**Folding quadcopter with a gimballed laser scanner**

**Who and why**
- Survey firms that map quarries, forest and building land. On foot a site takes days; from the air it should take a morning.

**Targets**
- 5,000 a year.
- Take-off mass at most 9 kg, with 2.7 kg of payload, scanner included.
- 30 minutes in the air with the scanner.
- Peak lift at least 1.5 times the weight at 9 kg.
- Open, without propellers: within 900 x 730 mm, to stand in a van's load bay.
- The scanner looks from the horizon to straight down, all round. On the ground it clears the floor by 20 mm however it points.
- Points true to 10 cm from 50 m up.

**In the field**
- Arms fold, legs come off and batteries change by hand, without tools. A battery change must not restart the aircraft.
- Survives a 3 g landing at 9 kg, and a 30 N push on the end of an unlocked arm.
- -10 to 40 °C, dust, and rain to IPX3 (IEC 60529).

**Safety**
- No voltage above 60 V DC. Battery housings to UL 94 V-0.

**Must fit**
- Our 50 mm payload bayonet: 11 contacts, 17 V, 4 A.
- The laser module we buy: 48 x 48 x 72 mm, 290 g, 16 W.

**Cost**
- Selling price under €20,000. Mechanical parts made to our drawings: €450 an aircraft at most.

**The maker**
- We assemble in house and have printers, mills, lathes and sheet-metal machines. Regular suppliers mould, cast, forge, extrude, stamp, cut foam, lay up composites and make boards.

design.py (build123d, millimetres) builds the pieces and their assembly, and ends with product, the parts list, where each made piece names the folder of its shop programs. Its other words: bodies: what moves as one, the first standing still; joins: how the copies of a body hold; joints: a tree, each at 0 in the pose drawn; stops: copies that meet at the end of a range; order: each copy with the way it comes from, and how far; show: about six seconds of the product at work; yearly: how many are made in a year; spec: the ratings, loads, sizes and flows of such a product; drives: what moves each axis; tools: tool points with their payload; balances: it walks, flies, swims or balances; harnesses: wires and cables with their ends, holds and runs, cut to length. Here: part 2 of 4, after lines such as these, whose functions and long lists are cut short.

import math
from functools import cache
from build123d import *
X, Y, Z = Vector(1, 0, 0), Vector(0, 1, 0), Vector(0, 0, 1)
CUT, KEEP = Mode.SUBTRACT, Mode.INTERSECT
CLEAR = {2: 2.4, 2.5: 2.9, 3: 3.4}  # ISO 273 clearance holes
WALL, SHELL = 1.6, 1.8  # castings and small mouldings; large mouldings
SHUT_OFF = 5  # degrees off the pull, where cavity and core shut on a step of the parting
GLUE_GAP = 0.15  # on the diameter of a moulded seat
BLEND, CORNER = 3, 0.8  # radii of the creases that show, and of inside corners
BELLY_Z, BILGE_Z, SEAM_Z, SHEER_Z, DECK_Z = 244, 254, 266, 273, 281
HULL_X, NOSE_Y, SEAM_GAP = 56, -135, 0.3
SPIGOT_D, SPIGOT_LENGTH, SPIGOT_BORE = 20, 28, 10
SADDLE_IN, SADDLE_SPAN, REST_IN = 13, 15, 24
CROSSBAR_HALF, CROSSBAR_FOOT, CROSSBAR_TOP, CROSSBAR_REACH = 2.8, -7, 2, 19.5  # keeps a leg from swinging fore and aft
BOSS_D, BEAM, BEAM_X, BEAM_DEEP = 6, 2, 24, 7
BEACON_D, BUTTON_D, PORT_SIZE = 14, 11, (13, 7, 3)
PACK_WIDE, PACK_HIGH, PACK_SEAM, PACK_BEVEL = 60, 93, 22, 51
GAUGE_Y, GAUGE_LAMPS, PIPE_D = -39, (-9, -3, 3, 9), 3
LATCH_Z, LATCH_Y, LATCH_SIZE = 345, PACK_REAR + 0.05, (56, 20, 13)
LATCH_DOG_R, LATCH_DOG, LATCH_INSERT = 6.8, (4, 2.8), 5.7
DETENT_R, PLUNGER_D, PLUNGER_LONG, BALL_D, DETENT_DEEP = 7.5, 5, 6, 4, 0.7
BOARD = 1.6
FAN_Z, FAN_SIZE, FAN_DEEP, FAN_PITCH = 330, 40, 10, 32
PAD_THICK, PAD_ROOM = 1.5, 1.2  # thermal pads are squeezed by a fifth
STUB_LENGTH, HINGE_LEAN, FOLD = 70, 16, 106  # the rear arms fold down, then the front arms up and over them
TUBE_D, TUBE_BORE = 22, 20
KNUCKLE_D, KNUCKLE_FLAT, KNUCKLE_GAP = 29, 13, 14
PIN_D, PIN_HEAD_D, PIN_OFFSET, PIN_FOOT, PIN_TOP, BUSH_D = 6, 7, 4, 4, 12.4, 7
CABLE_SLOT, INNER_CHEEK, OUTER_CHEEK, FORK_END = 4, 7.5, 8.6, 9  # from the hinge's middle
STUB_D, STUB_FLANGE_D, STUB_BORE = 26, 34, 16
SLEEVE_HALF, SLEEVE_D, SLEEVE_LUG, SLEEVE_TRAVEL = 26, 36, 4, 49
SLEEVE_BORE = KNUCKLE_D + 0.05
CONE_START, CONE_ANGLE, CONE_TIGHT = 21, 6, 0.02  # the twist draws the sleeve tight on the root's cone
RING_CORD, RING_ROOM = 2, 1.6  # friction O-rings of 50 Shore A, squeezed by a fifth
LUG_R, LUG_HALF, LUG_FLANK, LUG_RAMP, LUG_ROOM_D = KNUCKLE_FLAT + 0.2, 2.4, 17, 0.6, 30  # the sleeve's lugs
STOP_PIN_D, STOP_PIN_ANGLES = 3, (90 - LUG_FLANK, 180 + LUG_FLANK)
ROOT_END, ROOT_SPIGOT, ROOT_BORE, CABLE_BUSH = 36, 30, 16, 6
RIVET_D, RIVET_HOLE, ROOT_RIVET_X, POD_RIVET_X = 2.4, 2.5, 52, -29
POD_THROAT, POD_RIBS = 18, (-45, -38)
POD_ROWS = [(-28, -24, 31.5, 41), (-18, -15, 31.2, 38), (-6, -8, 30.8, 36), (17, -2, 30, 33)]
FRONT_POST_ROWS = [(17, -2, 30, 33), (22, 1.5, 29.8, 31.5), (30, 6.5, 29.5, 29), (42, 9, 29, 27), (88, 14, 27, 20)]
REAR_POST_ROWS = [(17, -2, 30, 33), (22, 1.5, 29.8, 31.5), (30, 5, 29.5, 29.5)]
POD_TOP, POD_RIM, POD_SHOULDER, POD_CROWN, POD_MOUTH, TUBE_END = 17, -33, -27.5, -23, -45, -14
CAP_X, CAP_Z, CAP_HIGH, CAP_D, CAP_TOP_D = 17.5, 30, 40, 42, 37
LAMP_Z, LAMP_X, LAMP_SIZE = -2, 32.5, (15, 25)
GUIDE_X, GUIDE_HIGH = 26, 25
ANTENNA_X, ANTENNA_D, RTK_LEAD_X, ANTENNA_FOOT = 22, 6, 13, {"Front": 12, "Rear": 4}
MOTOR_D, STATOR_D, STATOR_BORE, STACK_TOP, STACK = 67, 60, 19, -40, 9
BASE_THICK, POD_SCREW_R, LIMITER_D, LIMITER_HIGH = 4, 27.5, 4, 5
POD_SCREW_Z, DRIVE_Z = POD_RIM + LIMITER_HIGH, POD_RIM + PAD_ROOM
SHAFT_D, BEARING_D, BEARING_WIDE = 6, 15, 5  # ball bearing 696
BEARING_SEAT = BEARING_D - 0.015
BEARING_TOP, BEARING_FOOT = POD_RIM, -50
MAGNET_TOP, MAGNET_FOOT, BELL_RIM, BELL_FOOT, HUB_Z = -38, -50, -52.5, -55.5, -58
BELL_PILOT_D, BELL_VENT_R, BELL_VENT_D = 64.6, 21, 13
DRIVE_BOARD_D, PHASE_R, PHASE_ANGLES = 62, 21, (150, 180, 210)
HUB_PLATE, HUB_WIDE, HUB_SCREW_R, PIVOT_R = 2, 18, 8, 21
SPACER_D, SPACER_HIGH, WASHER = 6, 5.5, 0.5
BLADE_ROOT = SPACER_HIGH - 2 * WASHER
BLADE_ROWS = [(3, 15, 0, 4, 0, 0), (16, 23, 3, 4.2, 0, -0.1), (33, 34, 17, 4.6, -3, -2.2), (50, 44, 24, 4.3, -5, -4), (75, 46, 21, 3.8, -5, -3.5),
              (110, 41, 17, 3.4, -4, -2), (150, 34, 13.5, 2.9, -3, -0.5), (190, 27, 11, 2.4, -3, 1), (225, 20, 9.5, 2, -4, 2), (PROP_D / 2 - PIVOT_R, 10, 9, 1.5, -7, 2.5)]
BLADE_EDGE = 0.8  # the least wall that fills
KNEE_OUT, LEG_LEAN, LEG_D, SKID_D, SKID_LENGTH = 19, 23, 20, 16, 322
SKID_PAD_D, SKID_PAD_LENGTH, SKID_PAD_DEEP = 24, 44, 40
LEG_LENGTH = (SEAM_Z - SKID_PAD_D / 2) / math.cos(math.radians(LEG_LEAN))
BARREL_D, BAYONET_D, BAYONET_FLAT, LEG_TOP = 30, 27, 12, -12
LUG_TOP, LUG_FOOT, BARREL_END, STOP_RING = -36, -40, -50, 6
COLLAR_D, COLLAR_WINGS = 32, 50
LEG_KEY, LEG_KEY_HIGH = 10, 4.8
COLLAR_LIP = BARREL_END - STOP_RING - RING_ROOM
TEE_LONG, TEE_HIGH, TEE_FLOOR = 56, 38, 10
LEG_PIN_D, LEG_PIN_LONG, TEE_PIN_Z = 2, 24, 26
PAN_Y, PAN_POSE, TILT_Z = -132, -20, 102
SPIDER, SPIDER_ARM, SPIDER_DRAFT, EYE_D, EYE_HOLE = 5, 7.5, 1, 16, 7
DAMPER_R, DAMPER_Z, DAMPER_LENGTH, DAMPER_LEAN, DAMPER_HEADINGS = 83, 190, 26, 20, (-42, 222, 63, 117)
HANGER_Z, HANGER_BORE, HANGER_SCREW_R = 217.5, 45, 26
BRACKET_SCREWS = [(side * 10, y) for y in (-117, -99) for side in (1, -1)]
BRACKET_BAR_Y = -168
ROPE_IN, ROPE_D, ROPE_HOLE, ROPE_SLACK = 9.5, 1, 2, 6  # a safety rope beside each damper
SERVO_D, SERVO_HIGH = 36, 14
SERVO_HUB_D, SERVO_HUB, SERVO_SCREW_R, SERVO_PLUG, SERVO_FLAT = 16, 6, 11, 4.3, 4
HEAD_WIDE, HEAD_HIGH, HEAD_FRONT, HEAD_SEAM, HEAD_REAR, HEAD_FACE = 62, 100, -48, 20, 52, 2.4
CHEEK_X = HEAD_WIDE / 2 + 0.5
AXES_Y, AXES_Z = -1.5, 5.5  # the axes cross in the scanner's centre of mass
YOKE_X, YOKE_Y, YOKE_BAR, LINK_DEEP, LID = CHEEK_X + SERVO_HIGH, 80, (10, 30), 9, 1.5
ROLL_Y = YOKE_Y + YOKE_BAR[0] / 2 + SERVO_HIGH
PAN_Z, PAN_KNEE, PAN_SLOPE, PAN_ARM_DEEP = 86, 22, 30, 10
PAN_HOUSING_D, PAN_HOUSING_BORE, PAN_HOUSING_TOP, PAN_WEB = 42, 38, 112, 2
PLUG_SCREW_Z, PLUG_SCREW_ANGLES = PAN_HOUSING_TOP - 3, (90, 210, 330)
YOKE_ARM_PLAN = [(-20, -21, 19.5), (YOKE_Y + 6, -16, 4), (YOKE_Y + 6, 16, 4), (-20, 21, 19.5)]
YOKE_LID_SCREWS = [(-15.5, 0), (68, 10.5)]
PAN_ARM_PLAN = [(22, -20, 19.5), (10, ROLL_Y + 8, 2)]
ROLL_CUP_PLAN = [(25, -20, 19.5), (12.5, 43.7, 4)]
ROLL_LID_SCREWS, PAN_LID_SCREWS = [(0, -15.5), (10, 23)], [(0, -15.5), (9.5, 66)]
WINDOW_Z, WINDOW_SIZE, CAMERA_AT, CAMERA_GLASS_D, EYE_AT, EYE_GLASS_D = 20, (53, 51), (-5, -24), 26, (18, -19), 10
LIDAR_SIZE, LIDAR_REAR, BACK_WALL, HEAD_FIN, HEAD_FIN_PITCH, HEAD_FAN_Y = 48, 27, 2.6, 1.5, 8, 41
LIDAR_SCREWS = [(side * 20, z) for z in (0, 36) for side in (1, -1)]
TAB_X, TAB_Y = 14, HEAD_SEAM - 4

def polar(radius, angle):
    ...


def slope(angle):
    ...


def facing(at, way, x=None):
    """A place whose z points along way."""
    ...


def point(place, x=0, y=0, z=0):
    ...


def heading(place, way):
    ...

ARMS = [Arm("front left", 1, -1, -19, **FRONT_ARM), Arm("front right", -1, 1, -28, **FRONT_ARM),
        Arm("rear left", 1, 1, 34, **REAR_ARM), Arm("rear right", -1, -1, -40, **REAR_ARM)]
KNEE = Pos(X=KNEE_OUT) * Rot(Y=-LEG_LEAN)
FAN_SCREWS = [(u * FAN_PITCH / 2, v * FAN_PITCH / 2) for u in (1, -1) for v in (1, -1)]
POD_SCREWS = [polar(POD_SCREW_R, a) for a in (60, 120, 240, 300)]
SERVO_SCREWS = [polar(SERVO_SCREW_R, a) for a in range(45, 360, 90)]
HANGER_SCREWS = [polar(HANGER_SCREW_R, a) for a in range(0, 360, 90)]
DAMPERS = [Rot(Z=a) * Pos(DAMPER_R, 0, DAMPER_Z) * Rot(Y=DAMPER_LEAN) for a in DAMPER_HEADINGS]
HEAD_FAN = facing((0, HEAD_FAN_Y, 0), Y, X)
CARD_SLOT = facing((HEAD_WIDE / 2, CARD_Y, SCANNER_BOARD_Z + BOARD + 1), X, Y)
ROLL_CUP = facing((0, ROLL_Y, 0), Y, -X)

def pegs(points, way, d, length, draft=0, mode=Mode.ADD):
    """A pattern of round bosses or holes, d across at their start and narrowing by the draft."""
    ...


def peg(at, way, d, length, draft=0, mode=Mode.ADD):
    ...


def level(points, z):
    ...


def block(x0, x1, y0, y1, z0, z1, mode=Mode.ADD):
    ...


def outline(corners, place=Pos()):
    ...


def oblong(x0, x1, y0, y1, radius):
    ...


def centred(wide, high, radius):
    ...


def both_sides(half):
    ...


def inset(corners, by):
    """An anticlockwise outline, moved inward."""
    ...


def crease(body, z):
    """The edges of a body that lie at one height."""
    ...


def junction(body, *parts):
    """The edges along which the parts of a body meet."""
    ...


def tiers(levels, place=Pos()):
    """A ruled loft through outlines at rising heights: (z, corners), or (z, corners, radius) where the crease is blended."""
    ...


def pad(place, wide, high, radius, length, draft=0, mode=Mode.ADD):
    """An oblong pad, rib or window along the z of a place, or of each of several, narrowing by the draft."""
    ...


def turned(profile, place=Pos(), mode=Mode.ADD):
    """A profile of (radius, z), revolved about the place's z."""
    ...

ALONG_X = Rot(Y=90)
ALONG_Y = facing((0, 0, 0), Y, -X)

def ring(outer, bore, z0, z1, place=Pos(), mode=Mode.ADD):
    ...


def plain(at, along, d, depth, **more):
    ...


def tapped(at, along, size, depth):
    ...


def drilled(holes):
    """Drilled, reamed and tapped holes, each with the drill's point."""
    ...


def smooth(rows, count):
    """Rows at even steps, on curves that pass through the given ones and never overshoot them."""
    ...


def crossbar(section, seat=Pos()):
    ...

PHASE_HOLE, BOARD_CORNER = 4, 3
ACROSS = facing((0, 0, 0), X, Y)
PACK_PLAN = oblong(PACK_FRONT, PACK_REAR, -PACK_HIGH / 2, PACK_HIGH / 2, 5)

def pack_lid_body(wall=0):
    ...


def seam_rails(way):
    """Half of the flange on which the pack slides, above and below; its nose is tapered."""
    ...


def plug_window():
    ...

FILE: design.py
def make_battery_lid():
    with BuildPart() as lid:
        add(pack_lid_body())
        seam_rails(X)
        add(pack_lid_body(WALL), mode=CUT)
        extrude(outline(inset(PACK_PLAN, 0.65), ACROSS * Pos(Z=PACK_SEAM)), 1, mode=CUT)
        plug_window()
        for z in GAUGE_LAMPS:
            peg((PACK_BEVEL, GAUGE_Y, z), X, PIPE_D + GLUE_GAP, 8, mode=CUT)
    return lid.part


def lever_body(wall=0):
    long, wide, high = LATCH_SIZE
    plan = centred(long, wide, 8)
    return tiers([(0, inset(plan, wall)), (high - 3 - 0.4 * wall, inset(plan, 0.4 + wall), BLEND - wall), (high - wall, inset(plan, 2.2 + 0.6 * wall), BLEND - wall)])


def make_battery_lever():
    hub, rib = SPACER_HIGH - WASHER, 3
    with BuildPart() as lever:
        add(lever_body())
        add(lever_body(1.4), mode=CUT)
        peg((0, 0, 0), Z, 10, 4, -1.5)
        pad(Pos(Z=3.2), 15.6, LATCH_SIZE[1], 0, 9, -0.6)
        for angle, side in ((-90, 1), (180, -1)):  # ribs that meet the stop dog
            pad(Rot(Z=angle) * Pos(5.4, side * (LATCH_DOG[0] + 0.2 + rib) / 2, 0), 7.8, rib, 0, LATCH_SIZE[2] - 1, -0.5)
        track = [(0, -2.2, 0), (10, -2.2, 0), (10, 10, 9.9), (-2.2, 10, 0), (-2.2, 0, 0)]  # the detent's ball runs here
        add(tiers([(0, track), (LATCH_SIZE[2] - 1, inset(track, -0.12))]))
        add(lever_body(), mode=KEEP)
        with Locations([(*polar(DETENT_R, angle), DETENT_DEEP - BALL_D / 2) for angle in (0, 90)]):
            Sphere(BALL_D / 2, mode=CUT)
        peg((0, 0, hub), Z, 12.8, 9, -1, CUT)
        peg((0, 0, 0), Z, SPACER_D + 0.2, hub, -0.5, CUT)
    return lever.part


# ---------------------------------------------------------------- arms

STUB_END = -STUB_LENGTH - SPIGOT_LENGTH
LAND_START = SLEEVE_LUG - SLEEVE_HALF
STUB_PROFILE = [(SPIGOT_D / 2 - 0.6, STUB_END), (SPIGOT_D / 2, STUB_END + 0.6), (SPIGOT_D / 2, 0.3 - STUB_LENGTH), (STUB_D / 2, 0.3 - STUB_LENGTH),
                (STUB_D / 2, -36), (STUB_FLANGE_D / 2, -31), (STUB_FLANGE_D / 2, -SLEEVE_HALF - RING_ROOM), (KNUCKLE_D / 2, -SLEEVE_HALF - RING_ROOM),
                (KNUCKLE_D / 2, FORK_END - 0.6), (KNUCKLE_D / 2 - 0.6, FORK_END)]
STUB_BORE_END = -58
LUG_GROOVE = (-SLEEVE_HALF - 0.2, LAND_START)
STOP_PINS = [Rot(X=angle - 90) * Pos(sum(LUG_GROOVE) / 2, 0, KNUCKLE_FLAT) for angle in STOP_PIN_ANGLES]


def stub_holes(side):
    upright = Vector(heading(ARMS[side < 0].hinge.inverse(), Z))
    middle, rest = (Vector(-STUB_LENGTH - inward, 0, 0) for inward in (SADDLE_IN, REST_IN))
    return [*(tapped(middle + upright * (way * SPIGOT_D / 2), upright * -way, 3, 6.5) for way in (1, -1)),
            *(plain(rest + upright * (way * SPIGOT_D / 2), upright * -way, STOP_PIN_D - 0.2, 6.5, ream=STOP_PIN_D + 0.02) for way in (1, -1)),
            plain((0, PIN_OFFSET, KNUCKLE_FLAT), -Z, PIN_HEAD_D - 0.2, 2 * KNUCKLE_FLAT + 2, ream=PIN_HEAD_D),
            *(plain(point(place), heading(place, -Z), STOP_PIN_D - 0.2, 6, ream=STOP_PIN_D - 0.02) for place in STOP_PINS)]


def hinge_stub(side):
    with BuildPart() as stub:
        turned([(SPIGOT_BORE / 2, STUB_END), *STUB_PROFILE, (STUB_BORE / 2, FORK_END), (STUB_BORE / 2, STUB_BORE_END),
                (SPIGOT_BORE / 2, STUB_BORE_END - (STUB_BORE - SPIGOT_BORE) / 2 * slope(31))], ALONG_X)
        ring(KNUCKLE_D + 1, 2 * KNUCKLE_FLAT, *LUG_GROOVE, ALONG_X, CUT)
        for way in (1, -1):  # flats that let the sleeve's lugs pass
            block(LAND_START - 1, FORK_END, -10, 10, way * KNUCKLE_FLAT, way * KNUCKLE_D, CUT)
        block(-KNUCKLE_GAP, FORK_END, -KNUCKLE_D, KNUCKLE_D, -OUTER_CHEEK, OUTER_CHEEK, CUT)
        drilled(stub_holes(side))
    return stub.part


def make_left_hinge_stub():
    return hinge_stub(1)


def make_right_hinge_stub():
    return hinge_stub(-1)


ROOT_TAIL = ROOT_END + ROOT_SPIGOT
TRAVEL_PIN = Pos(SLEEVE_TRAVEL + LAND_START + STOP_PIN_D / 2, 0, KNUCKLE_FLAT)
ROOT_HOLES = [plain((0, PIN_OFFSET, INNER_CHEEK), -Z, BUSH_D - 0.2, 2 * INNER_CHEEK + 2, ream=BUSH_D),
              plain(point(TRAVEL_PIN), -Z, STOP_PIN_D - 0.2, 6, ream=STOP_PIN_D - 0.02),
              *(plain((ROOT_RIVET_X, *polar(TUBE_BORE / 2, a + lean)), (0, *polar(-1, a + lean)), RIVET_HOLE, 3.5)
                for a in (0, 180) for lean in (HINGE_LEAN, -HINGE_LEAN))]  # a pair of rivet holes for the left arms, and one for the right
ROOT_BORE_END = KNUCKLE_GAP + 6
SLEEVE_MOUTH = SLEEVE_BORE / 2 - (SLEEVE_HALF - CONE_START) * slope(CONE_ANGLE)
ROOT_PROFILE = [(KNUCKLE_D / 2, -KNUCKLE_GAP), (KNUCKLE_D / 2, SLEEVE_HALF - (KNUCKLE_D / 2 - SLEEVE_MOUTH - CONE_TIGHT) / slope(CONE_ANGLE)),
                (SLEEVE_MOUTH + CONE_TIGHT - 3 * slope(CONE_ANGLE), SLEEVE_HALF + 3), (TUBE_D / 2 + 0.5, ROOT_END), (TUBE_BORE / 2 - 0.1, ROOT_END),
                (TUBE_BORE / 2 - 0.1, ROOT_TAIL - 0.6), (TUBE_BORE / 2 - 0.7, ROOT_TAIL)]


def make_arm_root():
    with BuildPart() as root:
        turned([(SPIGOT_BORE / 2, -KNUCKLE_GAP), *ROOT_PROFILE, (ROOT_BORE / 2, ROOT_TAIL), (ROOT_BORE / 2, ROOT_BORE_END),
                (SPIGOT_BORE / 2, ROOT_BORE_END - (ROOT_BORE - SPIGOT_BORE) / 2 * slope(31))], ALONG_X)
        for way in (1, -1):
            block(-KNUCKLE_GAP, ROOT_END, -10, 10, way * KNUCKLE_FLAT, way * KNUCKLE_D, CUT)
            block(-KNUCKLE_GAP, KNUCKLE_GAP, -KNUCKLE_D, KNUCKLE_D, way * INNER_CHEEK, way * KNUCKLE_D, CUT)
        block(-KNUCKLE_GAP, KNUCKLE_GAP, -KNUCKLE_D, KNUCKLE_D, -CABLE_SLOT, CABLE_SLOT, CUT)
        with BuildSketch():  # round on the folding side; the square heel is the opening stop
            with Locations((0, PIN_OFFSET)):
                Rectangle(KNUCKLE_D, KNUCKLE_D, align=(Align.MAX, Align.MIN))
                Circle(KNUCKLE_GAP, mode=CUT)
        extrude(amount=KNUCKLE_D, both=True, mode=CUT)
        drilled(ROOT_HOLES)
    return root.part


PIN_PROFILE = [(PIN_D / 2 - 0.3, PIN_FOOT), (PIN_D / 2, PIN_FOOT + 0.4), (PIN_D / 2, OUTER_CHEEK), (PIN_HEAD_D / 2 - 0.1, OUTER_CHEEK),
               (PIN_HEAD_D / 2 + 0.01, OUTER_CHEEK + 0.2), (PIN_HEAD_D / 2 + 0.01, PIN_TOP)]


def make_hinge_pin():
    with BuildPart() as pin:
        turned([(0, PIN_FOOT), *PIN_PROFILE, (0, PIN_TOP)])
    return pin.part


def sleeve_moulding():
    r = SLEEVE_D / 2
    with BuildPart() as sleeve:
        turned([(0, -SLEEVE_HALF), (r, -SLEEVE_HALF), (r - 0.1, -18), (r - 0.6, -17), (r - 1, SLEEVE_HALF - 0.6), (r - 1.4, SLEEVE_HALF), (0, SLEEVE_HALF)], ALONG_X)
        for angle in range(15, 360, 30):  # grip ribs
            peg((-19, *polar(r - 1.3, angle)), X, 2.3, 32, 0.6)
        peg((SLEEVE_HALF, 0, 0), -X, 2 * SLEEVE_MOUTH - 0.2, 2 * SLEEVE_HALF - SLEEVE_LUG, 0.55, CUT)
        pad(facing((CONE_START - 1, 0, 0), X, Y), SLEEVE_BORE + 0.1, STOP_PIN_D + 1, 0.5, SLEEVE_HALF - CONE_START + 1, -1, CUT)  # the travel pin's way
        with BuildSketch(Plane.YZ.offset(-SLEEVE_HALF)):  # two bayonet lugs, whose flanks meet the stop pins squarely
            Circle(LUG_ROOM_D / 2)
            root = LUG_HALF + 3 * slope(LUG_FLANK)
            with PolarLocations(LUG_R, 2):
                Polygon((0, LUG_HALF), (0, -LUG_HALF), (3, -root), (3, root), align=None, mode=CUT)
        extrude(amount=SLEEVE_LUG + 0.5, mode=CUT)
    return sleeve.part


# The cone, the bore, and the lugs' ramps, by which the twist itself draws the sleeve home
SLEEVE_INSIDE = [(SLEEVE_MOUTH, SLEEVE_HALF), (SLEEVE_BORE / 2, CONE_START), (SLEEVE_BORE / 2, LAND_START), (LUG_R + 0.5, LAND_START), (LUG_R - 0.1, LAND_START - LUG_RAMP)]


def make_lock_sleeve():
    with BuildPart() as sleeve:
        add(sleeve_moulding())
        turned([(0, SLEEVE_HALF), *SLEEVE_INSIDE, (0, LAND_START - LUG_RAMP)], ALONG_X, CUT)
    return sleeve.part


def column(rows, wall=0, count=9, top=None, corner=0):
    """A smooth upright body; with a wall, the room inside it. corner: the radius round its top."""
    even = smooth(rows, count)
    even[-1][0] -= wall if top is None else top
    lean = [math.hypot(1, (b[1] - a[1]) / (b[0] - a[0])) for a, b in zip(even[:1] + even[:-1], even[1:] + even[-1:])]
    with BuildPart() as body:
        loft([outline(oblong(x0 + wall * k, x1 - wall, wall - wide / 2, wide / 2 - wall, 0.44 * min(wide - 2 * wall, x1 - x0 - wall * (1 + k))), Pos(Z=z))
              for (z, x0, x1, wide), k in zip(even, lean)])
        if corner:
            fillet(crease(body.part, even[-1][0]), corner)
    return body.part


def pod_body(wall=0):
    r, shoulder, crown = MOTOR_D / 2 - wall, POD_SHOULDER - 0.55 * wall, POD_CROWN - wall
    neck = column(POD_ROWS, wall, corner=wall and CORNER)
    with BuildPart() as skirt:
        turned([(0, POD_RIM), (r, POD_RIM), (r - 0.2, shoulder), (26 - 0.3 * wall, crown), (0, crown + 2)])
        fillet(crease(skirt.part, crown), BLEND)
        if wall:
            fillet(crease(skirt.part, shoulder), WALL)
    with BuildPart() as body:
        add([skirt.part, neck])
        if not wall:
            fillet(junction(body.part, skirt.part, neck), CORNER)
    return body.part


def make_motor_pod():
    with BuildPart() as bosses:
        pegs(level(POD_SCREWS, DRIVE_Z + BOARD), Z, 9, 9, -1)
        add(pod_body(WALL / 2), mode=KEEP)
    with BuildPart() as pod:
        add(pod_body())
        peg((POD_MOUTH, 0, 0), X, TUBE_D + 5.5, 55, -0.6)  # the tube's socket
        for x in POD_RIBS:
            turned([(0, x), (TUBE_D / 2 + 2.5, x), (TUBE_D / 2 + 4.2, x + 0.6), (TUBE_D / 2 + 4.2, x + 2.8), (TUBE_D / 2 + 2.5, x + 3.4), (0, x + 3.4)], ALONG_X)
        for way in (1, -1):  # seats for the rivets' heads
            peg((POD_RIVET_X, way * (TUBE_D / 2 + 3), 0), Y * -way, 6, 2, -20)
        pad(facing((LAMP_X, 0, LAMP_Z), -X, Y), *LAMP_SIZE, 5, 8, -3)
        add(pod_body(WALL), mode=CUT)
        peg((TUBE_END, 0, 0), -X, TUBE_D + GLUE_GAP, TUBE_END - POD_MOUTH, -0.5, CUT)
        peg((TUBE_END, 0, 0), X, POD_THROAT, 22, 0.6, CUT)
        for way in (1, -1):
            peg((POD_RIVET_X, way * TUBE_BORE / 2, 0), Y * way, RIVET_HOLE, 5, -0.5, CUT)
        pad(facing((LAMP_X, 0, LAMP_Z), -X, Y), LAMP_SIZE[0] - 4, LAMP_SIZE[1] - 4, 3, 9, 1, CUT)
        add(bosses.part)
        pegs(level(POD_SCREWS, POD_SCREW_Z), Z, 6, 8, -1, CUT)
        pegs(level(POD_SCREWS, POD_RIM), Z, LIMITER_D + 0.1, LIMITER_HIGH, mode=CUT)
        peg((ANTENNA_X, 0, POD_TOP), -Z, ANTENNA_D + GLUE_GAP, 3, mode=CUT)
        peg((RTK_LEAD_X, 0, POD_TOP), -Z, 9.5, 3, mode=CUT)  # passes the satellite antenna's lead and plug
        pegs([(14, side * 13.2, POD_TOP) for side in (1, -1)], Z, 2.4, 2, 5)  # they locate the post
    return pod.part


def make_lamp_lens():
    with BuildPart() as lens:
        pad(Pos(), *LAMP_SIZE, 5, 1.5, 25)
        pad(Rot(X=180), LAMP_SIZE[0] - 4.2, LAMP_SIZE[1] - 4.2, 3, 1, 3)
    return lens.part


def make_light_guide():  # it stands over the LED, and its sloping end turns the light out through the lens
    with BuildPart() as guide:
        with BuildSketch(Plane.XZ):
            Polygon((-2.9, 0), (-1.9, 0), (-1.9, 2.2), (1.9, 2.2), (1.9, 0), (2.9, 0), (2.9, 3), (1.6, 6), (1.6, GUIDE_HIGH), (-1.6, GUIDE_HIGH - 3.2), (-1.6, 6), (-2.9, 3), align=None)
        extrude(amount=1.5, both=True)
    return guide.part


def make_front_antenna_post():
    with BuildPart() as post:
        add(column(FRONT_POST_ROWS, count=15, top=1.5))
        z, x0, x1, wide = FRONT_POST_ROWS[-1]
        pad(Pos((x0 + x1) / 2, 0, z - 1.5), x1 - x0 - 0.2, wide - 0.2, 5.7, 1.5, 35)
        add(column(FRONT_POST_ROWS, WALL, 15, top=2), mode=CUT)
    return post.part


def make_rear_antenna_post():
    with BuildPart() as post:
        add(column(REAR_POST_ROWS, count=4))
        add(column(REAR_POST_ROWS, WALL, 4, corner=CORNER), mode=CUT)
        peg((RTK_LEAD_X, 0, CAP_Z), -Z, ANTENNA_D + GLUE_GAP, 2, mode=CUT)
    return post.part


def make_antenna_cap():
    with BuildPart() as cap:
        Cone(CAP_D / 2, CAP_TOP_D / 2, CAP_HIGH, align=(Align.CENTER, Align.CENTER, Align.MIN))
        fillet(cap.edges().sort_by(Axis.Z)[-1], 3.5)
        offset(amount=-WALL, openings=cap.faces().sort_by(Axis.Z)[0])
    return cap.part


# ---------------------------------------------------------------- motors and propellers

BASE_FOOT = POD_RIM - BASE_THICK
BASE_BORE = 13
BASE_PROFILE = [(MOTOR_D / 2, POD_RIM), (MOTOR_D / 2, BASE_FOOT + 0.5), (MOTOR_D / 2 - 0.5, BASE_FOOT), (11, BASE_FOOT), (11, STACK_TOP),
                (STATOR_BORE / 2 - 0.02, STACK_TOP), (STATOR_BORE / 2 - 0.02, BEARING_FOOT + 0.5), (STATOR_BORE / 2 - 0.52, BEARING_FOOT)]
BASE_HOLES = [*(tapped((x, y, POD_RIM), -Z, 2.5, BASE_THICK + 1) for x, y in POD_SCREWS),
              *(plain((*polar(PHASE_R, a), BEARING_TOP), -Z, PHASE_HOLE, BASE_THICK) for a in PHASE_ANGLES)]


def make_motor_base():
    seat, bore = BEARING_SEAT / 2, BASE_BORE / 2
    with BuildPart() as base:
        turned([*BASE_PROFILE, (seat + 0.3, BEARING_FOOT), (seat, BEARING_FOOT + 0.3), (seat, BEARING_FOOT + BEARING_WIDE), (bore, BEARING_FOOT + BEARING_WIDE),
                (bore, BEARING_TOP - BEARING_WIDE), (seat, BEARING_TOP - BEARING_WIDE), (seat, BEARING_TOP - 0.3), (seat + 0.3, BEARING_TOP)])
        drilled(BASE_HOLES)
    return base.part


BELL_FLOOR = BELL_RIM - 0.5
BELL_OUTSIDE = [(MOTOR_D / 2, BELL_RIM), (MOTOR_D / 2, BELL_FOOT + 1.5), (MOTOR_D / 2 - 1.5, BELL_FOOT), (13, BELL_FOOT), (11.5, HUB_Z)]
BELL_HOLES = [*(plain((*polar(BELL_VENT_R, a), BELL_FOOT), Z, BELL_VENT_D, 4) for a in range(0, 360, 45)),
              *(tapped((side * HUB_SCREW_R, 0, HUB_Z), Z, 3, 6) for side in (1, -1))]
BELL_BORE, BELL_NOSE_D, BELL_DISH_D = SHAFT_D - 0.03, 8.4, 61


def make_motor_bell():
    with BuildPart() as bell:
        turned([*BELL_OUTSIDE, (BELL_BORE / 2, HUB_Z), (BELL_BORE / 2, BELL_FLOOR), (BELL_DISH_D / 2, BELL_FLOOR), (BELL_DISH_D / 2, MAGNET_FOOT - 0.2),
                (BELL_PILOT_D / 2 - 0.32, MAGNET_FOOT - 0.2), (BELL_PILOT_D / 2 - 0.02, MAGNET_FOOT - 0.5), (BELL_PILOT_D / 2 - 0.02, BELL_RIM)])
        drilled(BELL_HOLES)
    return bell.part


SHAFT_TOP, SHAFT_FOOT = BEARING_TOP + 2.2, HUB_Z - HUB_PLATE - SPACER_HIGH + 0.5
JOURNAL_D, CLIP_GROOVE = SHAFT_D - 0.01, (5, 0.75)  # groove for a DIN 6799 clip
SHAFT_PROFILE = [(SHAFT_D / 2 - 0.4, SHAFT_FOOT), (SHAFT_D / 2, SHAFT_FOOT + 0.8), (SHAFT_D / 2, BELL_FLOOR), (BELL_NOSE_D / 2, BELL_FLOOR),
                 (BELL_NOSE_D / 2, BEARING_FOOT), (JOURNAL_D / 2, BEARING_FOOT), (JOURNAL_D / 2, SHAFT_TOP - 0.4), (JOURNAL_D / 2 - 0.4, SHAFT_TOP)]


def make_motor_shaft():
    with BuildPart() as shaft:
        turned([(0, SHAFT_FOOT), *SHAFT_PROFILE, (0, SHAFT_TOP)])
        ring(SHAFT_D + 1, CLIP_GROOVE[0], BEARING_TOP, BEARING_TOP + CLIP_GROOVE[1], mode=CUT)
    return shaft.part


HUB_HOLES = [(0, SHAFT_D + 0.15), *((side * r, 3.2) for r in (HUB_SCREW_R, PIVOT_R) for side in (1, -1))]


def make_hub_plate():
    with BuildPart() as plate:
        with BuildSketch():
            SlotCenterToCenter(2 * PIVOT_R, HUB_WIDE)
            for x, d in HUB_HOLES:
                with Locations((x, 0)):
                    Circle(d / 2, mode=CUT)
        extrude(amount=HUB_PLATE)
    return plate.part


def blade_chords(spin):
    """Leading edge, trailing edge and thickness at even steps along a blade."""
    for x, chord, angle, thick, sweep, rise in smooth(BLADE_ROWS, 25):
        ahead, up = polar(chord / 2, angle)
        yield Vector(x, spin * (sweep + ahead), rise + up), Vector(x, spin * (sweep - ahead), rise - up), thick


def blade(spin):
    shares = [(0, 0, 0), (0.1, 0.62, 0.66), (0.33, 1, 1), (0.65, 0.7, 1), (0.9, 0.22, 0.66), (1, 0, 0)]  # of the chord; of the thickness in the foil, and in the neck
    sections = []
    for lead, trail, thick in blade_chords(spin):
        out = min(max(lead.X - 14, 0) / 40, 1)
        camber, foil = 0.5 + 0.4 * out, [(s, neck + (slim - neck) * out) for s, slim, neck in shares]
        upper, lower = ([lead + (trail - lead) * s + Z * (way * (BLADE_EDGE / 2 + share * (thick - BLADE_EDGE) * t)) for s, t in foil]
                        for way, share in ((1, camber), (-1, 1 - camber)))
        steps = [s for s, _ in foil]
        sections.append(Face(Wire([Edge.make_spline(upper, parameters=steps), Edge.make_line(upper[-1], lower[-1]),
                                   Edge.make_spline(lower, parameters=steps), Edge.make_line(lower[0], upper[0])])))
    with BuildPart() as part:
        loft(sections)
        r, half = HUB_WIDE / 2 - 0.5, BLADE_ROOT / 2
        turned([(0, -half), (r - 0.1, -half), (r, 0), (r - 0.1, half), (0, half)])
        peg((0, 0, -half), Z, SPACER_D + 0.2, BLADE_ROOT, mode=CUT)
    return part.part


def make_anticlockwise_blade():
    return blade(1)


def make_clockwise_blade():
    return blade(-1)


# ---------------------------------------------------------------- legs

SOCKET_HOLES = [plain(point(KNEE, z=BARREL_END), heading(KNEE, Z), LEG_D + 0.2, LEG_TOP - BARREL_END + 1),
                tapped((-SADDLE_IN, 0, -SPIGOT_D / 2), Z, 3, 6.5),
                *(plain((-SADDLE_IN, side * SADDLE_SPAN, CROSSBAR_FOOT), Z, CLEAR[3], CROSSBAR_TOP - CROSSBAR_FOOT + 1) for side in (1, -1))]

def leg_socket_casting():
    with BuildPart() as groove:
        flare = BARREL_D * slope(1.2)
        sides = [(-BARREL_D, LUG_FOOT - flare), (0, LUG_FOOT), (BARREL_D, LUG_FOOT - flare), (BARREL_D, LUG_TOP + 0.3 + flare), (0, LUG_TOP + 0.3), (-BARREL_D, LUG_TOP + 0.3 + flare)]
        with BuildSketch(Plane.YZ):
            Polygon(*sides, align=None)
        extrude(amount=BARREL_D, both=True)
        with BuildSketch():  # two square corners stay, to stop the collar
            side = BAYONET_FLAT - 0.1
            add(outline([(side, -side, side), (side, side, 0), (-side, side, side), (-side, -side, 0)]))
        extrude(amount=BARREL_END, mode=CUT)
    with BuildPart() as bayonet:
        with BuildSketch(Plane.XY.offset(BARREL_END)):  # lands, with flats that let the collar's lugs pass
            Circle(BAYONET_D / 2)
            Rectangle(BAYONET_D, 2 * BAYONET_FLAT, mode=KEEP)
        extrude(amount=LUG_TOP - BARREL_END)
        pad(Pos(Z=BARREL_END), LEG_KEY + 0.2, BAYONET_D, 0, LEG_KEY_HIGH + 0.2, 3, CUT)  # notches for the stop ring's keys
    with BuildPart() as core:
        turned([(0, BARREL_END), (LEG_D / 2 - 0.3, BARREL_END), (LEG_D / 2 - 1.5, 14), (0, 14)], KNEE * Rot(Z=90))
        block(0, 60, -15, 15, 7.5, 30, CUT)
    r = BARREL_D / 2
    with BuildPart() as socket:
        add(KNEE * bayonet.part)
        turned([(0, LUG_TOP), (BAYONET_D / 2 + 0.3, LUG_TOP), (BAYONET_D / 2 + 0.3, -22), (r, -19), (r, 6), (r - 2, 8), (1.2, 9), (0, 9)], KNEE * Rot(Z=20))
        turned([(0, -SPIGOT_LENGTH), (1.2, -SPIGOT_LENGTH), (SPIGOT_D / 2 - 0.8, 0.3 - SPIGOT_LENGTH), (SPIGOT_D / 2, 1 - SPIGOT_LENGTH), (SPIGOT_D / 2, 2),
                (13, 3), (12, KNEE_OUT), (9, KNEE_OUT + 5), (0, KNEE_OUT + 5)], ALONG_X * Rot(Z=90))
        shoulder = oblong(SEAM_GAP, 3.8, -13.5, 13.5, 1.5)
        add(tiers([(-21, inset(shoulder, 0.55)), (0, shoulder), (21, inset(shoulder, 0.55))], Rot(X=90)))
        for z in (-8, 7):  # gussets from the shoulder to the barrel
            add(tiers([(y, oblong(2, x, z - half, z + half, 0.6)) for y, x, half in ((-20, 5.5, 1.2), (-13, KNEE_OUT + 1, 1.4), (0, KNEE_OUT + 2, 1.7), (13, KNEE_OUT + 1, 1.4), (20, 5.5, 1.2))], Rot(X=90)))
        add([core.part, KNEE * groove.part], mode=CUT)
        plan = oblong(3 - SPIGOT_LENGTH, -0.4, -6, 6, 2)  # pockets beside a web; the shoulder shuts them in
        pocket = tiers([(1.3, plan), (r, inset(plan, -0.7))], Rot(X=90))
        add([pocket, pocket.mirror(Plane.XZ)], mode=CUT)
        add(crossbar(oblong(-CROSSBAR_HALF, CROSSBAR_HALF, CROSSBAR_FOOT, CROSSBAR_TOP, 1)))
        post = oblong(-SADDLE_IN - 1.6, -SADDLE_IN + 1.6, 0, 6.6, 0)
        add(tiers([(-7, post), (0, inset(post, -0.4)), (7, post)], Rot(X=90)))
        for way in (1, -1):
            peg((6.3, 2 * way, -3.6), Y * way, 4, r, -2, CUT)
    return socket.part


def make_leg_socket():
    with BuildPart() as socket:
        add(leg_socket_casting())
        drilled(SOCKET_HOLES)
    return socket.part


COLLAR_FOOT, COLLAR_WINDOW, WING_TOP = COLLAR_LIP - 2, 8, LUG_TOP - 6


def leaning_band(half, at, low, high, long):
    """A band along y with that half width at one height. It widens upward, so that a mould's halves can shut on its flanks."""
    return tiers([(z, centred(2 * (half + (z - at) * slope(SHUT_OFF)), long, 0)) for z in (low, high)])


def over_collar_lip():
    return leaning_band(COLLAR_WINDOW, COLLAR_LIP, COLLAR_FOOT - 1, LUG_TOP + 1, COLLAR_WINGS)


def make_leg_collar():
    bore, high = BAYONET_D + 0.4, LUG_TOP - COLLAR_FOOT
    with BuildPart() as upper_room:
        peg((0, 0, COLLAR_LIP), Z, bore, high, -0.6)
        add(over_collar_lip(), mode=KEEP)
    with BuildPart() as lower_room:  # the lip is open under each lug
        peg((0, 0, LUG_FOOT), -Z, bore, high, -0.6)
        add(over_collar_lip(), mode=CUT)
    with BuildPart() as collar:
        peg((0, 0, LUG_TOP), -Z, COLLAR_D, high, 0.6)
        pad(facing((0, 0, WING_TOP), -Z, X), 3.6, COLLAR_WINGS, 1.5, 13, 1)
        add([upper_room.part, lower_room.part], mode=CUT)
        with BuildSketch(Plane.XY.offset(LUG_FOOT)):
            Circle(bore / 2)
            Rectangle(2 * BAYONET_FLAT + 0.4, bore + 1, mode=KEEP)
        extrude(amount=LUG_TOP - LUG_FOOT, taper=-1, mode=CUT)
        peg((0, 0, COLLAR_FOOT), Z, LEG_D + 0.4, 2, mode=CUT)
    return collar.part


def leg_pin_hole(z):
    return [plain((LEG_D / 2 + 2.5, 0, z), -X, LEG_PIN_D + 0.1, LEG_D + 6)]


STOP_RING_HOLES, TEE_HOLES = leg_pin_hole(-STOP_RING / 2), leg_pin_hole(TEE_PIN_Z)


def stop_ring_moulding():
    with BuildPart() as stop:
        peg((0, 0, 0), Z, 2 * BAYONET_FLAT - 0.2, LEG_KEY_HIGH, 1)
        pad(Pos(), LEG_KEY, BAYONET_D, 0, LEG_KEY_HIGH, 3, KEEP)  # two keys
        peg((0, 0, 0), -Z, 2 * BAYONET_FLAT - 0.2, STOP_RING, 1)
        peg((0, 0, -STOP_RING), Z, LEG_D + GLUE_GAP, STOP_RING + LEG_KEY_HIGH, -0.55, CUT)
    return stop.part


def make_leg_stop_ring():
    with BuildPart() as stop:
        add(stop_ring_moulding())
        drilled(STOP_RING_HOLES)
    return stop.part


def tee_moulding():
    r, half = SKID_D / 2, TEE_LONG / 2
    with BuildPart() as tee:
        turned([(0, -half), (r + 2, -half), (r + 3, -12), (r + 3, 12), (r + 2, half), (0, half)], ALONG_Y)
        turned([(0, 0), (r + 1.5, 0), (LEG_D / 2 + 2.6, TEE_FLOOR + 1), (LEG_D / 2 + 2.2, TEE_HIGH), (0, TEE_HIGH)])
        for way in (Y, -Y):
            peg((0, 0, 0), way, SKID_D + GLUE_GAP, half, -0.5, CUT)
        peg((0, 0, TEE_FLOOR), Z, LEG_D + GLUE_GAP, TEE_HIGH, -0.5, CUT)
    return tee.part


def make_skid_tee():
    with BuildPart() as tee:
        add(tee_moulding())
        drilled(TEE_HOLES)
    return tee.part


def make_skid_pad():
    with BuildPart() as foot:
        peg((0, 0, 0), Z, SKID_PAD_D, SKID_PAD_LENGTH)
        fillet(foot.edges().sort_by(Axis.Z)[-1], 4)
        peg((0, 0, 0), Z, SKID_D - 0.4, SKID_PAD_DEEP, mode=CUT)
    return foot.part


# ---------------------------------------------------------------- damped mount

def tent(crown_z, crown_r, along, lift):
    """All that lies under a spider: a flat crown, sloping arms, and a brim square to the dampers."""
    r, _, z = point(Pos(DAMPER_R, 0, DAMPER_Z + lift) * Rot(Y=DAMPER_LEAN), z=along)
    with BuildPart() as solid:
        turned([(0, crown_z + lift), (crown_r, crown_z + lift), (r - 9, z + 9 * slope(DAMPER_LEAN)), (r + 100, z - 100 * slope(DAMPER_LEAN)), (r + 100, 100), (0, 100)], Rot(Z=10))
    return solid.part


def hanger_tent(lift):
    return tent(HANGER_Z, 32, 0, lift)


def bracket_tent(lift):
    crown = BELLY_Z - SPIDER / 2
    with BuildPart() as solid:
        add(tent(crown, 40, DAMPER_LENGTH, lift))
        split(bisect_by=Plane(Pos(0, -8, crown + lift) * Rot(X=22)), keep=Keep.BOTTOM)
    return solid.part


def eye_holes(along):
    return [plain(point(place, x, 0, along + SPIDER / 2 + 0.5), heading(place, -Z), d, SPIDER + 2) for x, d in ((0, EYE_HOLE), (-ROPE_IN, ROPE_HOLE)) for place in DAMPERS]


def spider_arm(root, eye, top):
    root, eye = Vector(*root, top), Vector(*eye[:2], top)
    pad(facing((root + eye) / 2, -Z, eye - root), (eye - root).length, SPIDER_ARM, 0, 50, SPIDER_DRAFT)
    peg(eye, -Z, EYE_D, 50, SPIDER_DRAFT)


def hanger_casting():
    top = HANGER_Z + SPIDER
    with BuildPart() as plate:
        peg((0, 0, top), -Z, 2 * HANGER_SCREW_R + 9, 50, SPIDER_DRAFT)
        for place in DAMPERS:
            spider_arm((0, 0), point(place), top)
        peg((0, 0, top), -Z, HANGER_BORE, 50, -SPIDER_DRAFT, CUT)
        add(hanger_tent(SPIDER / 2), mode=KEEP)
        add(hanger_tent(-SPIDER / 2), mode=CUT)
    return plate.part


HANGER_HOLES = eye_holes(0) + [plain((x, y, HANGER_Z + SPIDER / 2), -Z, CLEAR[2.5], SPIDER + 1) for x, y in HANGER_SCREWS]
BRACKET_HOLES = eye_holes(DAMPER_LENGTH) + [plain((x, y - PAN_Y, BELLY_Z), -Z, CLEAR[3], SPIDER + 1) for x, y in BRACKET_SCREWS]


def make_hanging_plate():
    with BuildPart() as plate:
        add(hanger_casting())
        drilled(HANGER_HOLES)
    return plate.part


def bracket_casting():
    top = BELLY_Z + SPIDER / 2
    with BuildPart() as bracket:
        pad(facing((0, 18, top), -Z, X), 38, 40, 7, 50, SPIDER_DRAFT)
        for eye in (point(place, z=DAMPER_LENGTH) for place in DAMPERS):
            spider_arm((math.copysign(13, eye[0]), 4 if eye[1] < 0 else 32), eye, top)
        pad(facing((0, BRACKET_BAR_Y - PAN_Y, top), -Z, X), 94, SPIDER_ARM - 1, 0, 50, SPIDER_DRAFT)
        add(bracket_tent(SPIDER / 2), mode=KEEP)
        add(bracket_tent(-SPIDER / 2), mode=CUT)
    return bracket.part


def make_nose_bracket():
    with BuildPart() as bracket:
        add(bracket_casting())
        drilled(BRACKET_HOLES)
    return bracket.part


def make_damper():
    neck, grip, middle = EYE_HOLE / 2, SPIDER / 2 - 0.15, DAMPER_LENGTH / 2
    head = grip + 2.8
    half = [(neck - 0.3, -head), (neck + 2, -grip - 1.2), (neck + 2, -grip), (neck, -grip), (neck, grip), (6, grip), (6, grip + 1.5), (3.5, grip + 3)]
    with BuildPart() as damper:
        turned([(0, -head), *half, *((r, DAMPER_LENGTH - z) for r, z in reversed(half)), (1.5, DAMPER_LENGTH + head + 1.5), (1.2, DAMPER_LENGTH + 11), (0, DAMPER_LENGTH + 11)])
        with Locations((0, 0, middle)):
            Sphere(7)
        peg((0, 0, -head), Z, 4, DAMPER_LENGTH - 2, 0.5, CUT)
    return damper.part


# ---------------------------------------------------------------- gimbal

PAN_WEB_Z = PAN_Z + SERVO_HIGH
HUB_HOLE = SERVO_HUB_D + 0.2
PAN_HOUSING_HOLES = [*(plain((x, y, PAN_WEB_Z + PAN_WEB), -Z, CLEAR[2.5], 3) for x, y in SERVO_SCREWS),
                     *(plain((*polar(PAN_HOUSING_D / 2, a), PLUG_SCREW_Z), (*polar(-1, a), 0), CLEAR[2], 3) for a in PLUG_SCREW_ANGLES)]


def make_pan_housing():
    with BuildPart() as housing:
        ring(PAN_HOUSING_D, PAN_HOUSING_BORE, PAN_Z + 1, PAN_HOUSING_TOP)
        chamfer(housing.edges().filter_by(GeomType.CIRCLE), 0.4)
        ring(PAN_HOUSING_D, HUB_HOLE, PAN_WEB_Z, PAN_WEB_Z + PAN_WEB)
        drilled(PAN_HOUSING_HOLES)
    return housing.part


def pan_arm_z(y, drop=0):
    return PAN_Z - drop - max(y - PAN_KNEE, 0) * slope(PAN_SLOPE)


def under_pan_arm(drop):
    """All that lies more than drop under the pan arm's back."""
    side = [(-80, -80, 0), (160, -80, 0), (160, pan_arm_z(160, drop), 0), (PAN_KNEE, PAN_Z - drop, 12), (-80, PAN_Z - drop, 0)]
    return Solid.extrude(outline(side, ACROSS * Pos(Z=-80)), X * 160)


def pan_beam(wall, top, bottom):
    plan = inset(both_sides(PAN_ARM_PLAN), wall)
    with BuildPart() as beam:
        add(tiers([(20, inset(plan, -1.6)), (PAN_Z + 1, plan)]))
        add(under_pan_arm(top), mode=KEEP)
        add(under_pan_arm(bottom), mode=CUT)
        block(-30, 30, ROLL_Y, 130, 0, 100, CUT)
    return beam.part


def pan_lid_place(x, y):
    return Pos(x, y, pan_arm_z(y, PAN_ARM_DEEP)) * Rot(X=180 - PAN_SLOPE * (y > PAN_KNEE))


def servo_face_holes(place, thick):
    return [plain(point(place, x, y), heading(place, Z), CLEAR[2.5], thick + 0.5) for x, y in SERVO_SCREWS]


PAN_ARM_HOLES = [*servo_face_holes(facing((0, 0, PAN_Z), -Z, X), SHELL), *servo_face_holes(ROLL_CUP, SHELL),
                 *(tapped(point(ROLL_CUP, x, y, LINK_DEEP), -Y, 2, 5.5) for x, y in ROLL_LID_SCREWS),
                 *(tapped(point(pan_lid_place(x, y)), heading(pan_lid_place(x, y), -Z), 2, 5.5) for x, y in PAN_LID_SCREWS)]


def pan_arm_casting():
    cup = both_sides(ROLL_CUP_PLAN)
    with BuildPart() as room:
        add(pan_beam(SHELL, SHELL, PAN_ARM_DEEP + 1))
        for x, y in PAN_LID_SCREWS:
            pad(facing((x + 1.5 * (x > 0), y + (2 if x else -1.5), pan_arm_z(y, 16)), Z, X), 7.5 if x else 4.8, 8, 2, 20, -2, CUT)
    with BuildPart() as arm:
        add(pan_beam(0, 0, PAN_ARM_DEEP))
        add(room.part, mode=CUT)
        add(tiers([(0, inset(cup, -0.3)), (LINK_DEEP, cup)], ROLL_CUP))
        add(tiers([(SHELL, inset(cup, WALL + 0.4), CORNER), (LINK_DEEP, inset(cup, WALL))], ROLL_CUP), mode=CUT)
        for x, y in ROLL_LID_SCREWS:
            peg(point(ROLL_CUP, x, y, LINK_DEEP), -Y, BOSS_D, LINK_DEEP - 1, -2)
        pad(ROLL_CUP * Pos(0, 35.7, 0), 14, 6, 2, SHELL, -4, CUT)  # cable way
        peg((0, ROLL_Y, 0), Y, HUB_HOLE, SHELL, -4, CUT)
        peg((0, 0, PAN_Z), -Z, HUB_HOLE, SHELL, -4, CUT)
    return arm.part


def make_pan_arm():
    with BuildPart() as arm:
        add(pan_arm_casting())
        drilled(PAN_ARM_HOLES)
    return arm.part


def make_pan_arm_cover():
    with BuildPart() as cover:
        add(pan_beam(0.2, PAN_ARM_DEEP, PAN_ARM_DEEP + LID))
        block(-30, 30, ROLL_Y - 0.3, 130, 0, 100, CUT)
        for x, y in PAN_LID_SCREWS:
            pad(Pos(x, y - 0.3 * (y > PAN_KNEE), 20), CLEAR[2], 2.8, 1.1, 60, mode=CUT)
    return cover.part


def link_cover(plan, screws):
    with BuildPart() as cover:
        add(tiers([(0, plan), (0.6, inset(plan, 0.05)), (LID, inset(plan, 1))]))
        for x, y in screws:
            peg((x, y, 0), Z, CLEAR[2], LID, mode=CUT)
    return cover.part


def make_roll_cover():
    return link_cover(both_sides(ROLL_CUP_PLAN), ROLL_LID_SCREWS)


def make_yoke_cover():
    return link_cover(YOKE_ARM_PLAN, YOKE_LID_SCREWS)


YOKE_BAR_SCREWS = [(YOKE_Y, side * SERVO_SCREW_R) for side in (1, -1)]
YOKE_ARM_HOLES = [*servo_face_holes(Pos(), SHELL), *(plain((x, y, 0), Z, CLEAR[2.5], SHELL + 0.5) for x, y in YOKE_BAR_SCREWS),
                  *(tapped((x, y, LINK_DEEP), -Z, 2, 5.5) for x, y in YOKE_LID_SCREWS)]


def yoke_arm_body(wall=0):
    return tiers([(wall and wall + SHELL - WALL, inset(YOKE_ARM_PLAN, wall + 0.45), CORNER), (LINK_DEEP, inset(YOKE_ARM_PLAN, wall))])


def yoke_arm_casting():
    with BuildPart() as arm:
        add(yoke_arm_body())
        add(yoke_arm_body(WALL), mode=CUT)
        for x, y in YOKE_LID_SCREWS:
            peg((x, y, LINK_DEEP), -Z, BOSS_D, LINK_DEEP - 1, -2)
        peg((0, 0, SHELL), -Z, HUB_HOLE, SHELL, -4, CUT)
        pad(facing((YOKE_Y - 0.5, 0, SHELL), -Z, X), 7, 14, 2, SHELL, -4, CUT)  # cable way
    return arm.part


def make_yoke_arm():
    with BuildPart() as arm:
        add(yoke_arm_casting())
        drilled(YOKE_ARM_HOLES)
    return arm.part


YOKE_BAR_SECTION, YOKE_BAR_VOID = centred(*YOKE_BAR, 1.5), centred(YOKE_BAR[0] - 3, 17, 0.6)
YOKE_BAR_HOLES = [*(tapped((side * YOKE_X, 0, z), X * -side, 2.5, 7.5) for side in (1, -1) for _, z in YOKE_BAR_SCREWS),
                  *(plain((0, YOKE_BAR[0] / 2, z), -Y, CLEAR[2.5], YOKE_BAR[0] + 1) for _, z in YOKE_BAR_SCREWS),
                  plain((0, YOKE_BAR[0] / 2, 0), -Y, HUB_HOLE, 2.5)]


def make_yoke_bar():
    with BuildPart() as bar:
        extrude(outline(YOKE_BAR_SECTION, ACROSS), YOKE_X, both=True)
        extrude(outline(YOKE_BAR_VOID, ACROSS), YOKE_X, both=True, mode=CUT)
        drilled(YOKE_BAR_HOLES)
    return bar.part


IDLER_HIGH, IDLER_BORE, IDLER_SEAT = SERVO_HIGH - 1, 12, BEARING_D + 0.02  # the outer ring is bonded, so that it keeps its clearance
IDLER_HOLES = [tapped((x, y, 0), Z, 2.5, 5.5) for x, y in SERVO_SCREWS]


def make_idler_drum():
    r, seat = SERVO_D / 2, IDLER_SEAT / 2
    with BuildPart() as drum:
        turned([(IDLER_BORE / 2, 0), (r, 0), (r, 5), (r - 5, IDLER_HIGH), (seat + 0.3, IDLER_HIGH), (seat, IDLER_HIGH - 0.3),
                (seat, IDLER_HIGH - BEARING_WIDE), (IDLER_BORE / 2, IDLER_HIGH - BEARING_WIDE)])
        drilled(IDLER_HOLES)
    return drum.part


# ---------------------------------------------------------------- scanner head

HEAD_PLAN = centred(HEAD_WIDE, HEAD_HIGH, 8)
HEAD_DRAFT = 1


def head_inset(y):
    return (HEAD_SEAM - y) * slope(HEAD_DRAFT)


def housing_body(wall=0):
    front = HEAD_FRONT + HEAD_FACE + wall - WALL if wall else HEAD_FRONT + 1.5
    levels = [(front, inset(HEAD_PLAN, head_inset(front) + wall), CORNER), (HEAD_SEAM, inset(HEAD_PLAN, wall))]
    return tiers(levels if wall else [(HEAD_FRONT, inset(HEAD_PLAN, 2.4), CORNER)] + levels, ALONG_Y)


def back_body(wall=0):
    rear = centred(HEAD_WIDE - 8, HEAD_HIGH - 28, 7)
    return tiers([(HEAD_SEAM, inset(HEAD_PLAN, wall)), (HEAD_SEAM + 15 - 0.3 * wall, inset(HEAD_PLAN, 0.4 + 1.15 * wall), BLEND - wall),
                  (HEAD_REAR - wall, inset(rear, 0.6 * wall), BLEND - wall)], ALONG_Y)


BACK_SCREWS = [facing((x, TAB_Y, way * (HEAD_HIGH / 2 - head_inset(TAB_Y) + 0.02)), Z * way) for way in (1, -1) for x in (TAB_X, -TAB_X)]
HOUSING_HOLES = [*servo_face_holes(facing((-CHEEK_X, AXES_Y, AXES_Z), X, Y), 3), plain((-CHEEK_X, AXES_Y, AXES_Z), X, HUB_HOLE, 4),
                 *(plain((CHEEK_X, AXES_Y + y, AXES_Z + z), -X, 5, 4) for y, z in SERVO_SCREWS),  # the driver's way to the tilt motor's screws, under a foil
                 plain((CHEEK_X, AXES_Y, AXES_Z), -X, SHAFT_D - 0.2, 8, ream=SHAFT_D - 0.03),
                 *(plain(point(place), heading(place, -Z), CLEAR[2], 2.5) for place in BACK_SCREWS)]


def housing_casting():
    with BuildPart() as housing:
        add(housing_body())
        for side in (1, -1):
            peg((side * CHEEK_X, AXES_Y, AXES_Z), X * -side, SERVO_D - 1, 2, -20)
        pad(CARD_SLOT * Rot(X=180), PORT_SIZE[0] + 5, PORT_SIZE[1] + 4.4, 4, 1.4, -5)  # the memory card's door
        add(housing_body(WALL), mode=CUT)
        pad(CARD_SLOT * Pos(Z=-3), *PORT_SIZE, 3.1, -1.5, CUT)
        pad(facing((HEAD_WIDE / 2 - 3.2, 6, AXES_Z), -Y, X), 3, 9, 0, 5 - HEAD_FRONT, -0.7)  # rib that holds the trunnion
        face = facing((0, HEAD_FRONT, WINDOW_Z), Y, X)
        pad(face, WINDOW_SIZE[0] + 0.4, WINDOW_SIZE[1] + 0.4, 5.2, 1, 4, CUT)
        pad(face, WINDOW_SIZE[0] - 7, WINDOW_SIZE[1] - 7, 3, HEAD_FACE, 4, CUT)
        for (x, z), d in ((CAMERA_AT, CAMERA_GLASS_D), (EYE_AT, EYE_GLASS_D)):
            peg((x, HEAD_FRONT, z), -Y, d + 4.5, 1.5, 15)
            peg((x, HEAD_FRONT, z), -Y, d + 0.2, 1.5, -4, CUT)
            peg((x, HEAD_FRONT, z), Y, d - 3, HEAD_FACE, 4, CUT)
    return housing.part


def make_scanner_housing():
    with BuildPart() as housing:
        add(housing_casting())
        drilled(HOUSING_HOLES)
    return housing.part


BACK_FLOOR = LIDAR_REAR + PAD_ROOM
FIN_ROOT, FAN_LEAD_AT = BACK_FLOOR + BACK_WALL, (4, -27)
FAN_BUSH, FAN_BUSH_D, FAN_BUSH_LONG = facing((FAN_LEAD_AT[0], BACK_FLOOR + BACK_WALL / 2, FAN_LEAD_AT[1]), Y), 4, 4  # seals the fan's lead
BACK_HOLES = [*(tapped(point(place, z=-WALL - 0.1), heading(place, -Z), 2, 4.5) for place in BACK_SCREWS),
              *(plain((x, LIDAR_REAR, z), Y, CLEAR[2.5], FIN_ROOT - LIDAR_REAR + 1) for x, z in LIDAR_SCREWS),
              *(tapped(point(HEAD_FAN, u, v), -Y, 3, 7) for u, v in FAN_SCREWS),
              plain((FAN_LEAD_AT[0], BACK_FLOOR, FAN_LEAD_AT[1]), Y, FAN_BUSH_D - 0.3, BACK_WALL + 1)]


def back_casting():
    """A tray that the laser unit is bolted to, with fins and a well for the fan outside it."""
    tab_z = HEAD_HIGH / 2 - WALL - 1.65
    with BuildPart() as room:
        add(tiers([(HEAD_SEAM, inset(HEAD_PLAN, WALL)), (BACK_FLOOR, inset(HEAD_PLAN, WALL + 0.3), CORNER)], ALONG_Y))
        for x in (TAB_X, -TAB_X):
            for way in (1, -1):
                pad(facing((x, HEAD_SEAM, way * (tab_z + 1)), Y, X), 8, 5.2, 0, 24, -1.5, CUT)
        pegs([(x, LIDAR_REAR, z) for x, z in LIDAR_SCREWS], Y, 5.4, 2, -5, CUT)  # they set the pad's squeeze
    with BuildPart() as back:
        pad([facing((k * HEAD_FIN_PITCH, HEAD_REAR, 0), -Y, X) for k in range(-3, 4)], HEAD_FIN, HEAD_HIGH, 0, HEAD_REAR - FIN_ROOT, -1.5)
        pad(HEAD_FAN, FAN_SIZE + 2, FAN_SIZE + 8, 1, HEAD_REAR - HEAD_FAN_Y, -2, CUT)
        pegs([point(HEAD_FAN, u, v) for u, v in FAN_SCREWS], -Y, BOSS_D, HEAD_FAN_Y - FIN_ROOT, -2)
        block(-HEAD_WIDE, HEAD_WIDE, HEAD_SEAM, FIN_ROOT, -HEAD_HIGH, HEAD_HIGH)
        add(back_body(), mode=KEEP)
        add(room.part, mode=CUT)
        for x in (TAB_X, -TAB_X):  # tongues that enter the housing
            for way in (1, -1):
                pad(facing((x, HEAD_SEAM, way * tab_z), -Y, X), 8, 3.2, 0, 8, 1.5)
    return back.part


def make_scanner_back():
    with BuildPart() as back:
        add(back_casting())
        drilled(BACK_HOLES)
    return back.part


# ---------------------------------------------------------------- bought parts

def shank(d, length, tip):
    turned([(0, 0), (d / 2, 0), (d / 2, tip - length), (max(d / 2 - tip, 0.2), -length), (0, -length)])


def sh_socket(mouth, ways=6):  # JST SH
    pad(mouth * Rot(X=180), ways + 1.2, 3, 0, 2.5, mode=CUT)


def hexagon(across, z0, z1, mode=Mode.ADD):
    extrude(outline([(*polar(across / math.sqrt(3), a), 0) for a in range(0, 360, 60)], Pos(Z=z0)), z1 - z0, mode=mode)


@cache
def make_button_screw(d, length):  # ISO 7380
    head, high, key = {2.5: (4.7, 1.4, 1.5), 3: (5.7, 1.65, 2)}[d]
    with BuildPart() as screw:
        peg((0, 0, 0), Z, head, high)
        fillet(screw.edges().sort_by(Axis.Z)[-1], high - 0.2)
        shank(d, length, 0.12 * d)
        hexagon(key, 0.5, high, CUT)
    return screw.part


@cache
def make_cap_screw(d, length):  # ISO 4762
    head, key = {2: (3.8, 1.5), 3: (5.5, 2.5)}[d]
    with BuildPart() as screw:
        peg((0, 0, 0), Z, head, d)
        chamfer(screw.edges().sort_by(Axis.Z)[-1], 0.1 * d)
        shank(d, length, 0.12 * d)
        hexagon(key, 0.45 * d, d, CUT)
    return screw.part


@cache
def make_tapping_screw(d, length):
    high = 0.82 * d
    with BuildPart() as screw:
        peg((0, 0, 0), Z, 1.9 * d, high)
        fillet(screw.edges().sort_by(Axis.Z)[-1], 0.33 * d)
        shank(d, length, 0.8 * d)
        for angle in (0, 90):
            pad(Rot(Z=angle) * Pos(Z=high / 2), d, 0.22 * d, 0, high, mode=CUT)
    return screw.part


@cache
def make_tube(outer, bore, length):
    """Carbon tube, spacers and washers."""
    with BuildPart() as tube:
        ring(outer, bore, 0, length)
    return tube.part


def make_arm_tube(reach):
    with BuildPart() as tube:
        ring(TUBE_D, TUBE_BORE, ROOT_END, reach + TUBE_END, ALONG_X)
        pegs([(x, -TUBE_D, 0) for x in (ROOT_RIVET_X, reach + POD_RIVET_X)], Y, RIVET_HOLE, 2 * TUBE_D, mode=CUT)
    return tube.part


def make_leg_tube():
    with BuildPart() as tube:
        ring(LEG_D, LEG_D - 3, TEE_FLOOR - LEG_LENGTH, LEG_TOP)
        drilled(leg_pin_hole(TEE_PIN_Z - LEG_LENGTH) + leg_pin_hole(BARREL_END - STOP_RING / 2))
    return tube.part


@cache
def make_blind_rivet(grip):  # ISO 15983, as set
    r = RIVET_D / 2
    with BuildPart() as rivet:
        turned([(0, -grip - 1.8), (r, -grip - 1.8), (r + 0.5, -grip - 0.9), (r + 0.5, -grip - 0.2), (r, -grip - 0.1), (r, 0), (2.5, 0), (2.4, 0.3), (0.8, 0.7), (0.7, 0), (0, 0)])
    return rivet.part


def make_limiter():
    r = LIMITER_D / 2
    with BuildPart() as limiter:
        turned([(1.35, 0), (r, 0), (r, LIMITER_HIGH), (r + 0.9, LIMITER_HIGH), (r + 0.9, LIMITER_HIGH + WASHER), (1.35, LIMITER_HIGH + WASHER)])
    return limiter.part


def make_disc_spring():  # DIN 2093 B 12.5, pressed from 0.85 to 0.6
    foot = INNER_CHEEK + WASHER
    with BuildPart() as disc:
        turned([(6.25, foot), (6.25, foot + 0.5), (3.1, foot + 0.85), (3.1, foot + 0.35)])
    return disc.part


def make_plunger_body():
    with BuildPart() as body:
        peg((0, 0, -0.2), -Z, PLUNGER_D, PLUNGER_LONG)
        turned([(0, -0.2), (1.7, -0.2), (BALL_D / 2 + 0.02, -0.65), (BALL_D / 2 + 0.02, -BALL_D), (0, -BALL_D)], mode=CUT)
    return body.part


def make_plunger_ball():
    with BuildPart() as ball:
        with Locations((0, 0, DETENT_DEEP - BALL_D / 2)):
            Sphere(BALL_D / 2)
    return ball.part
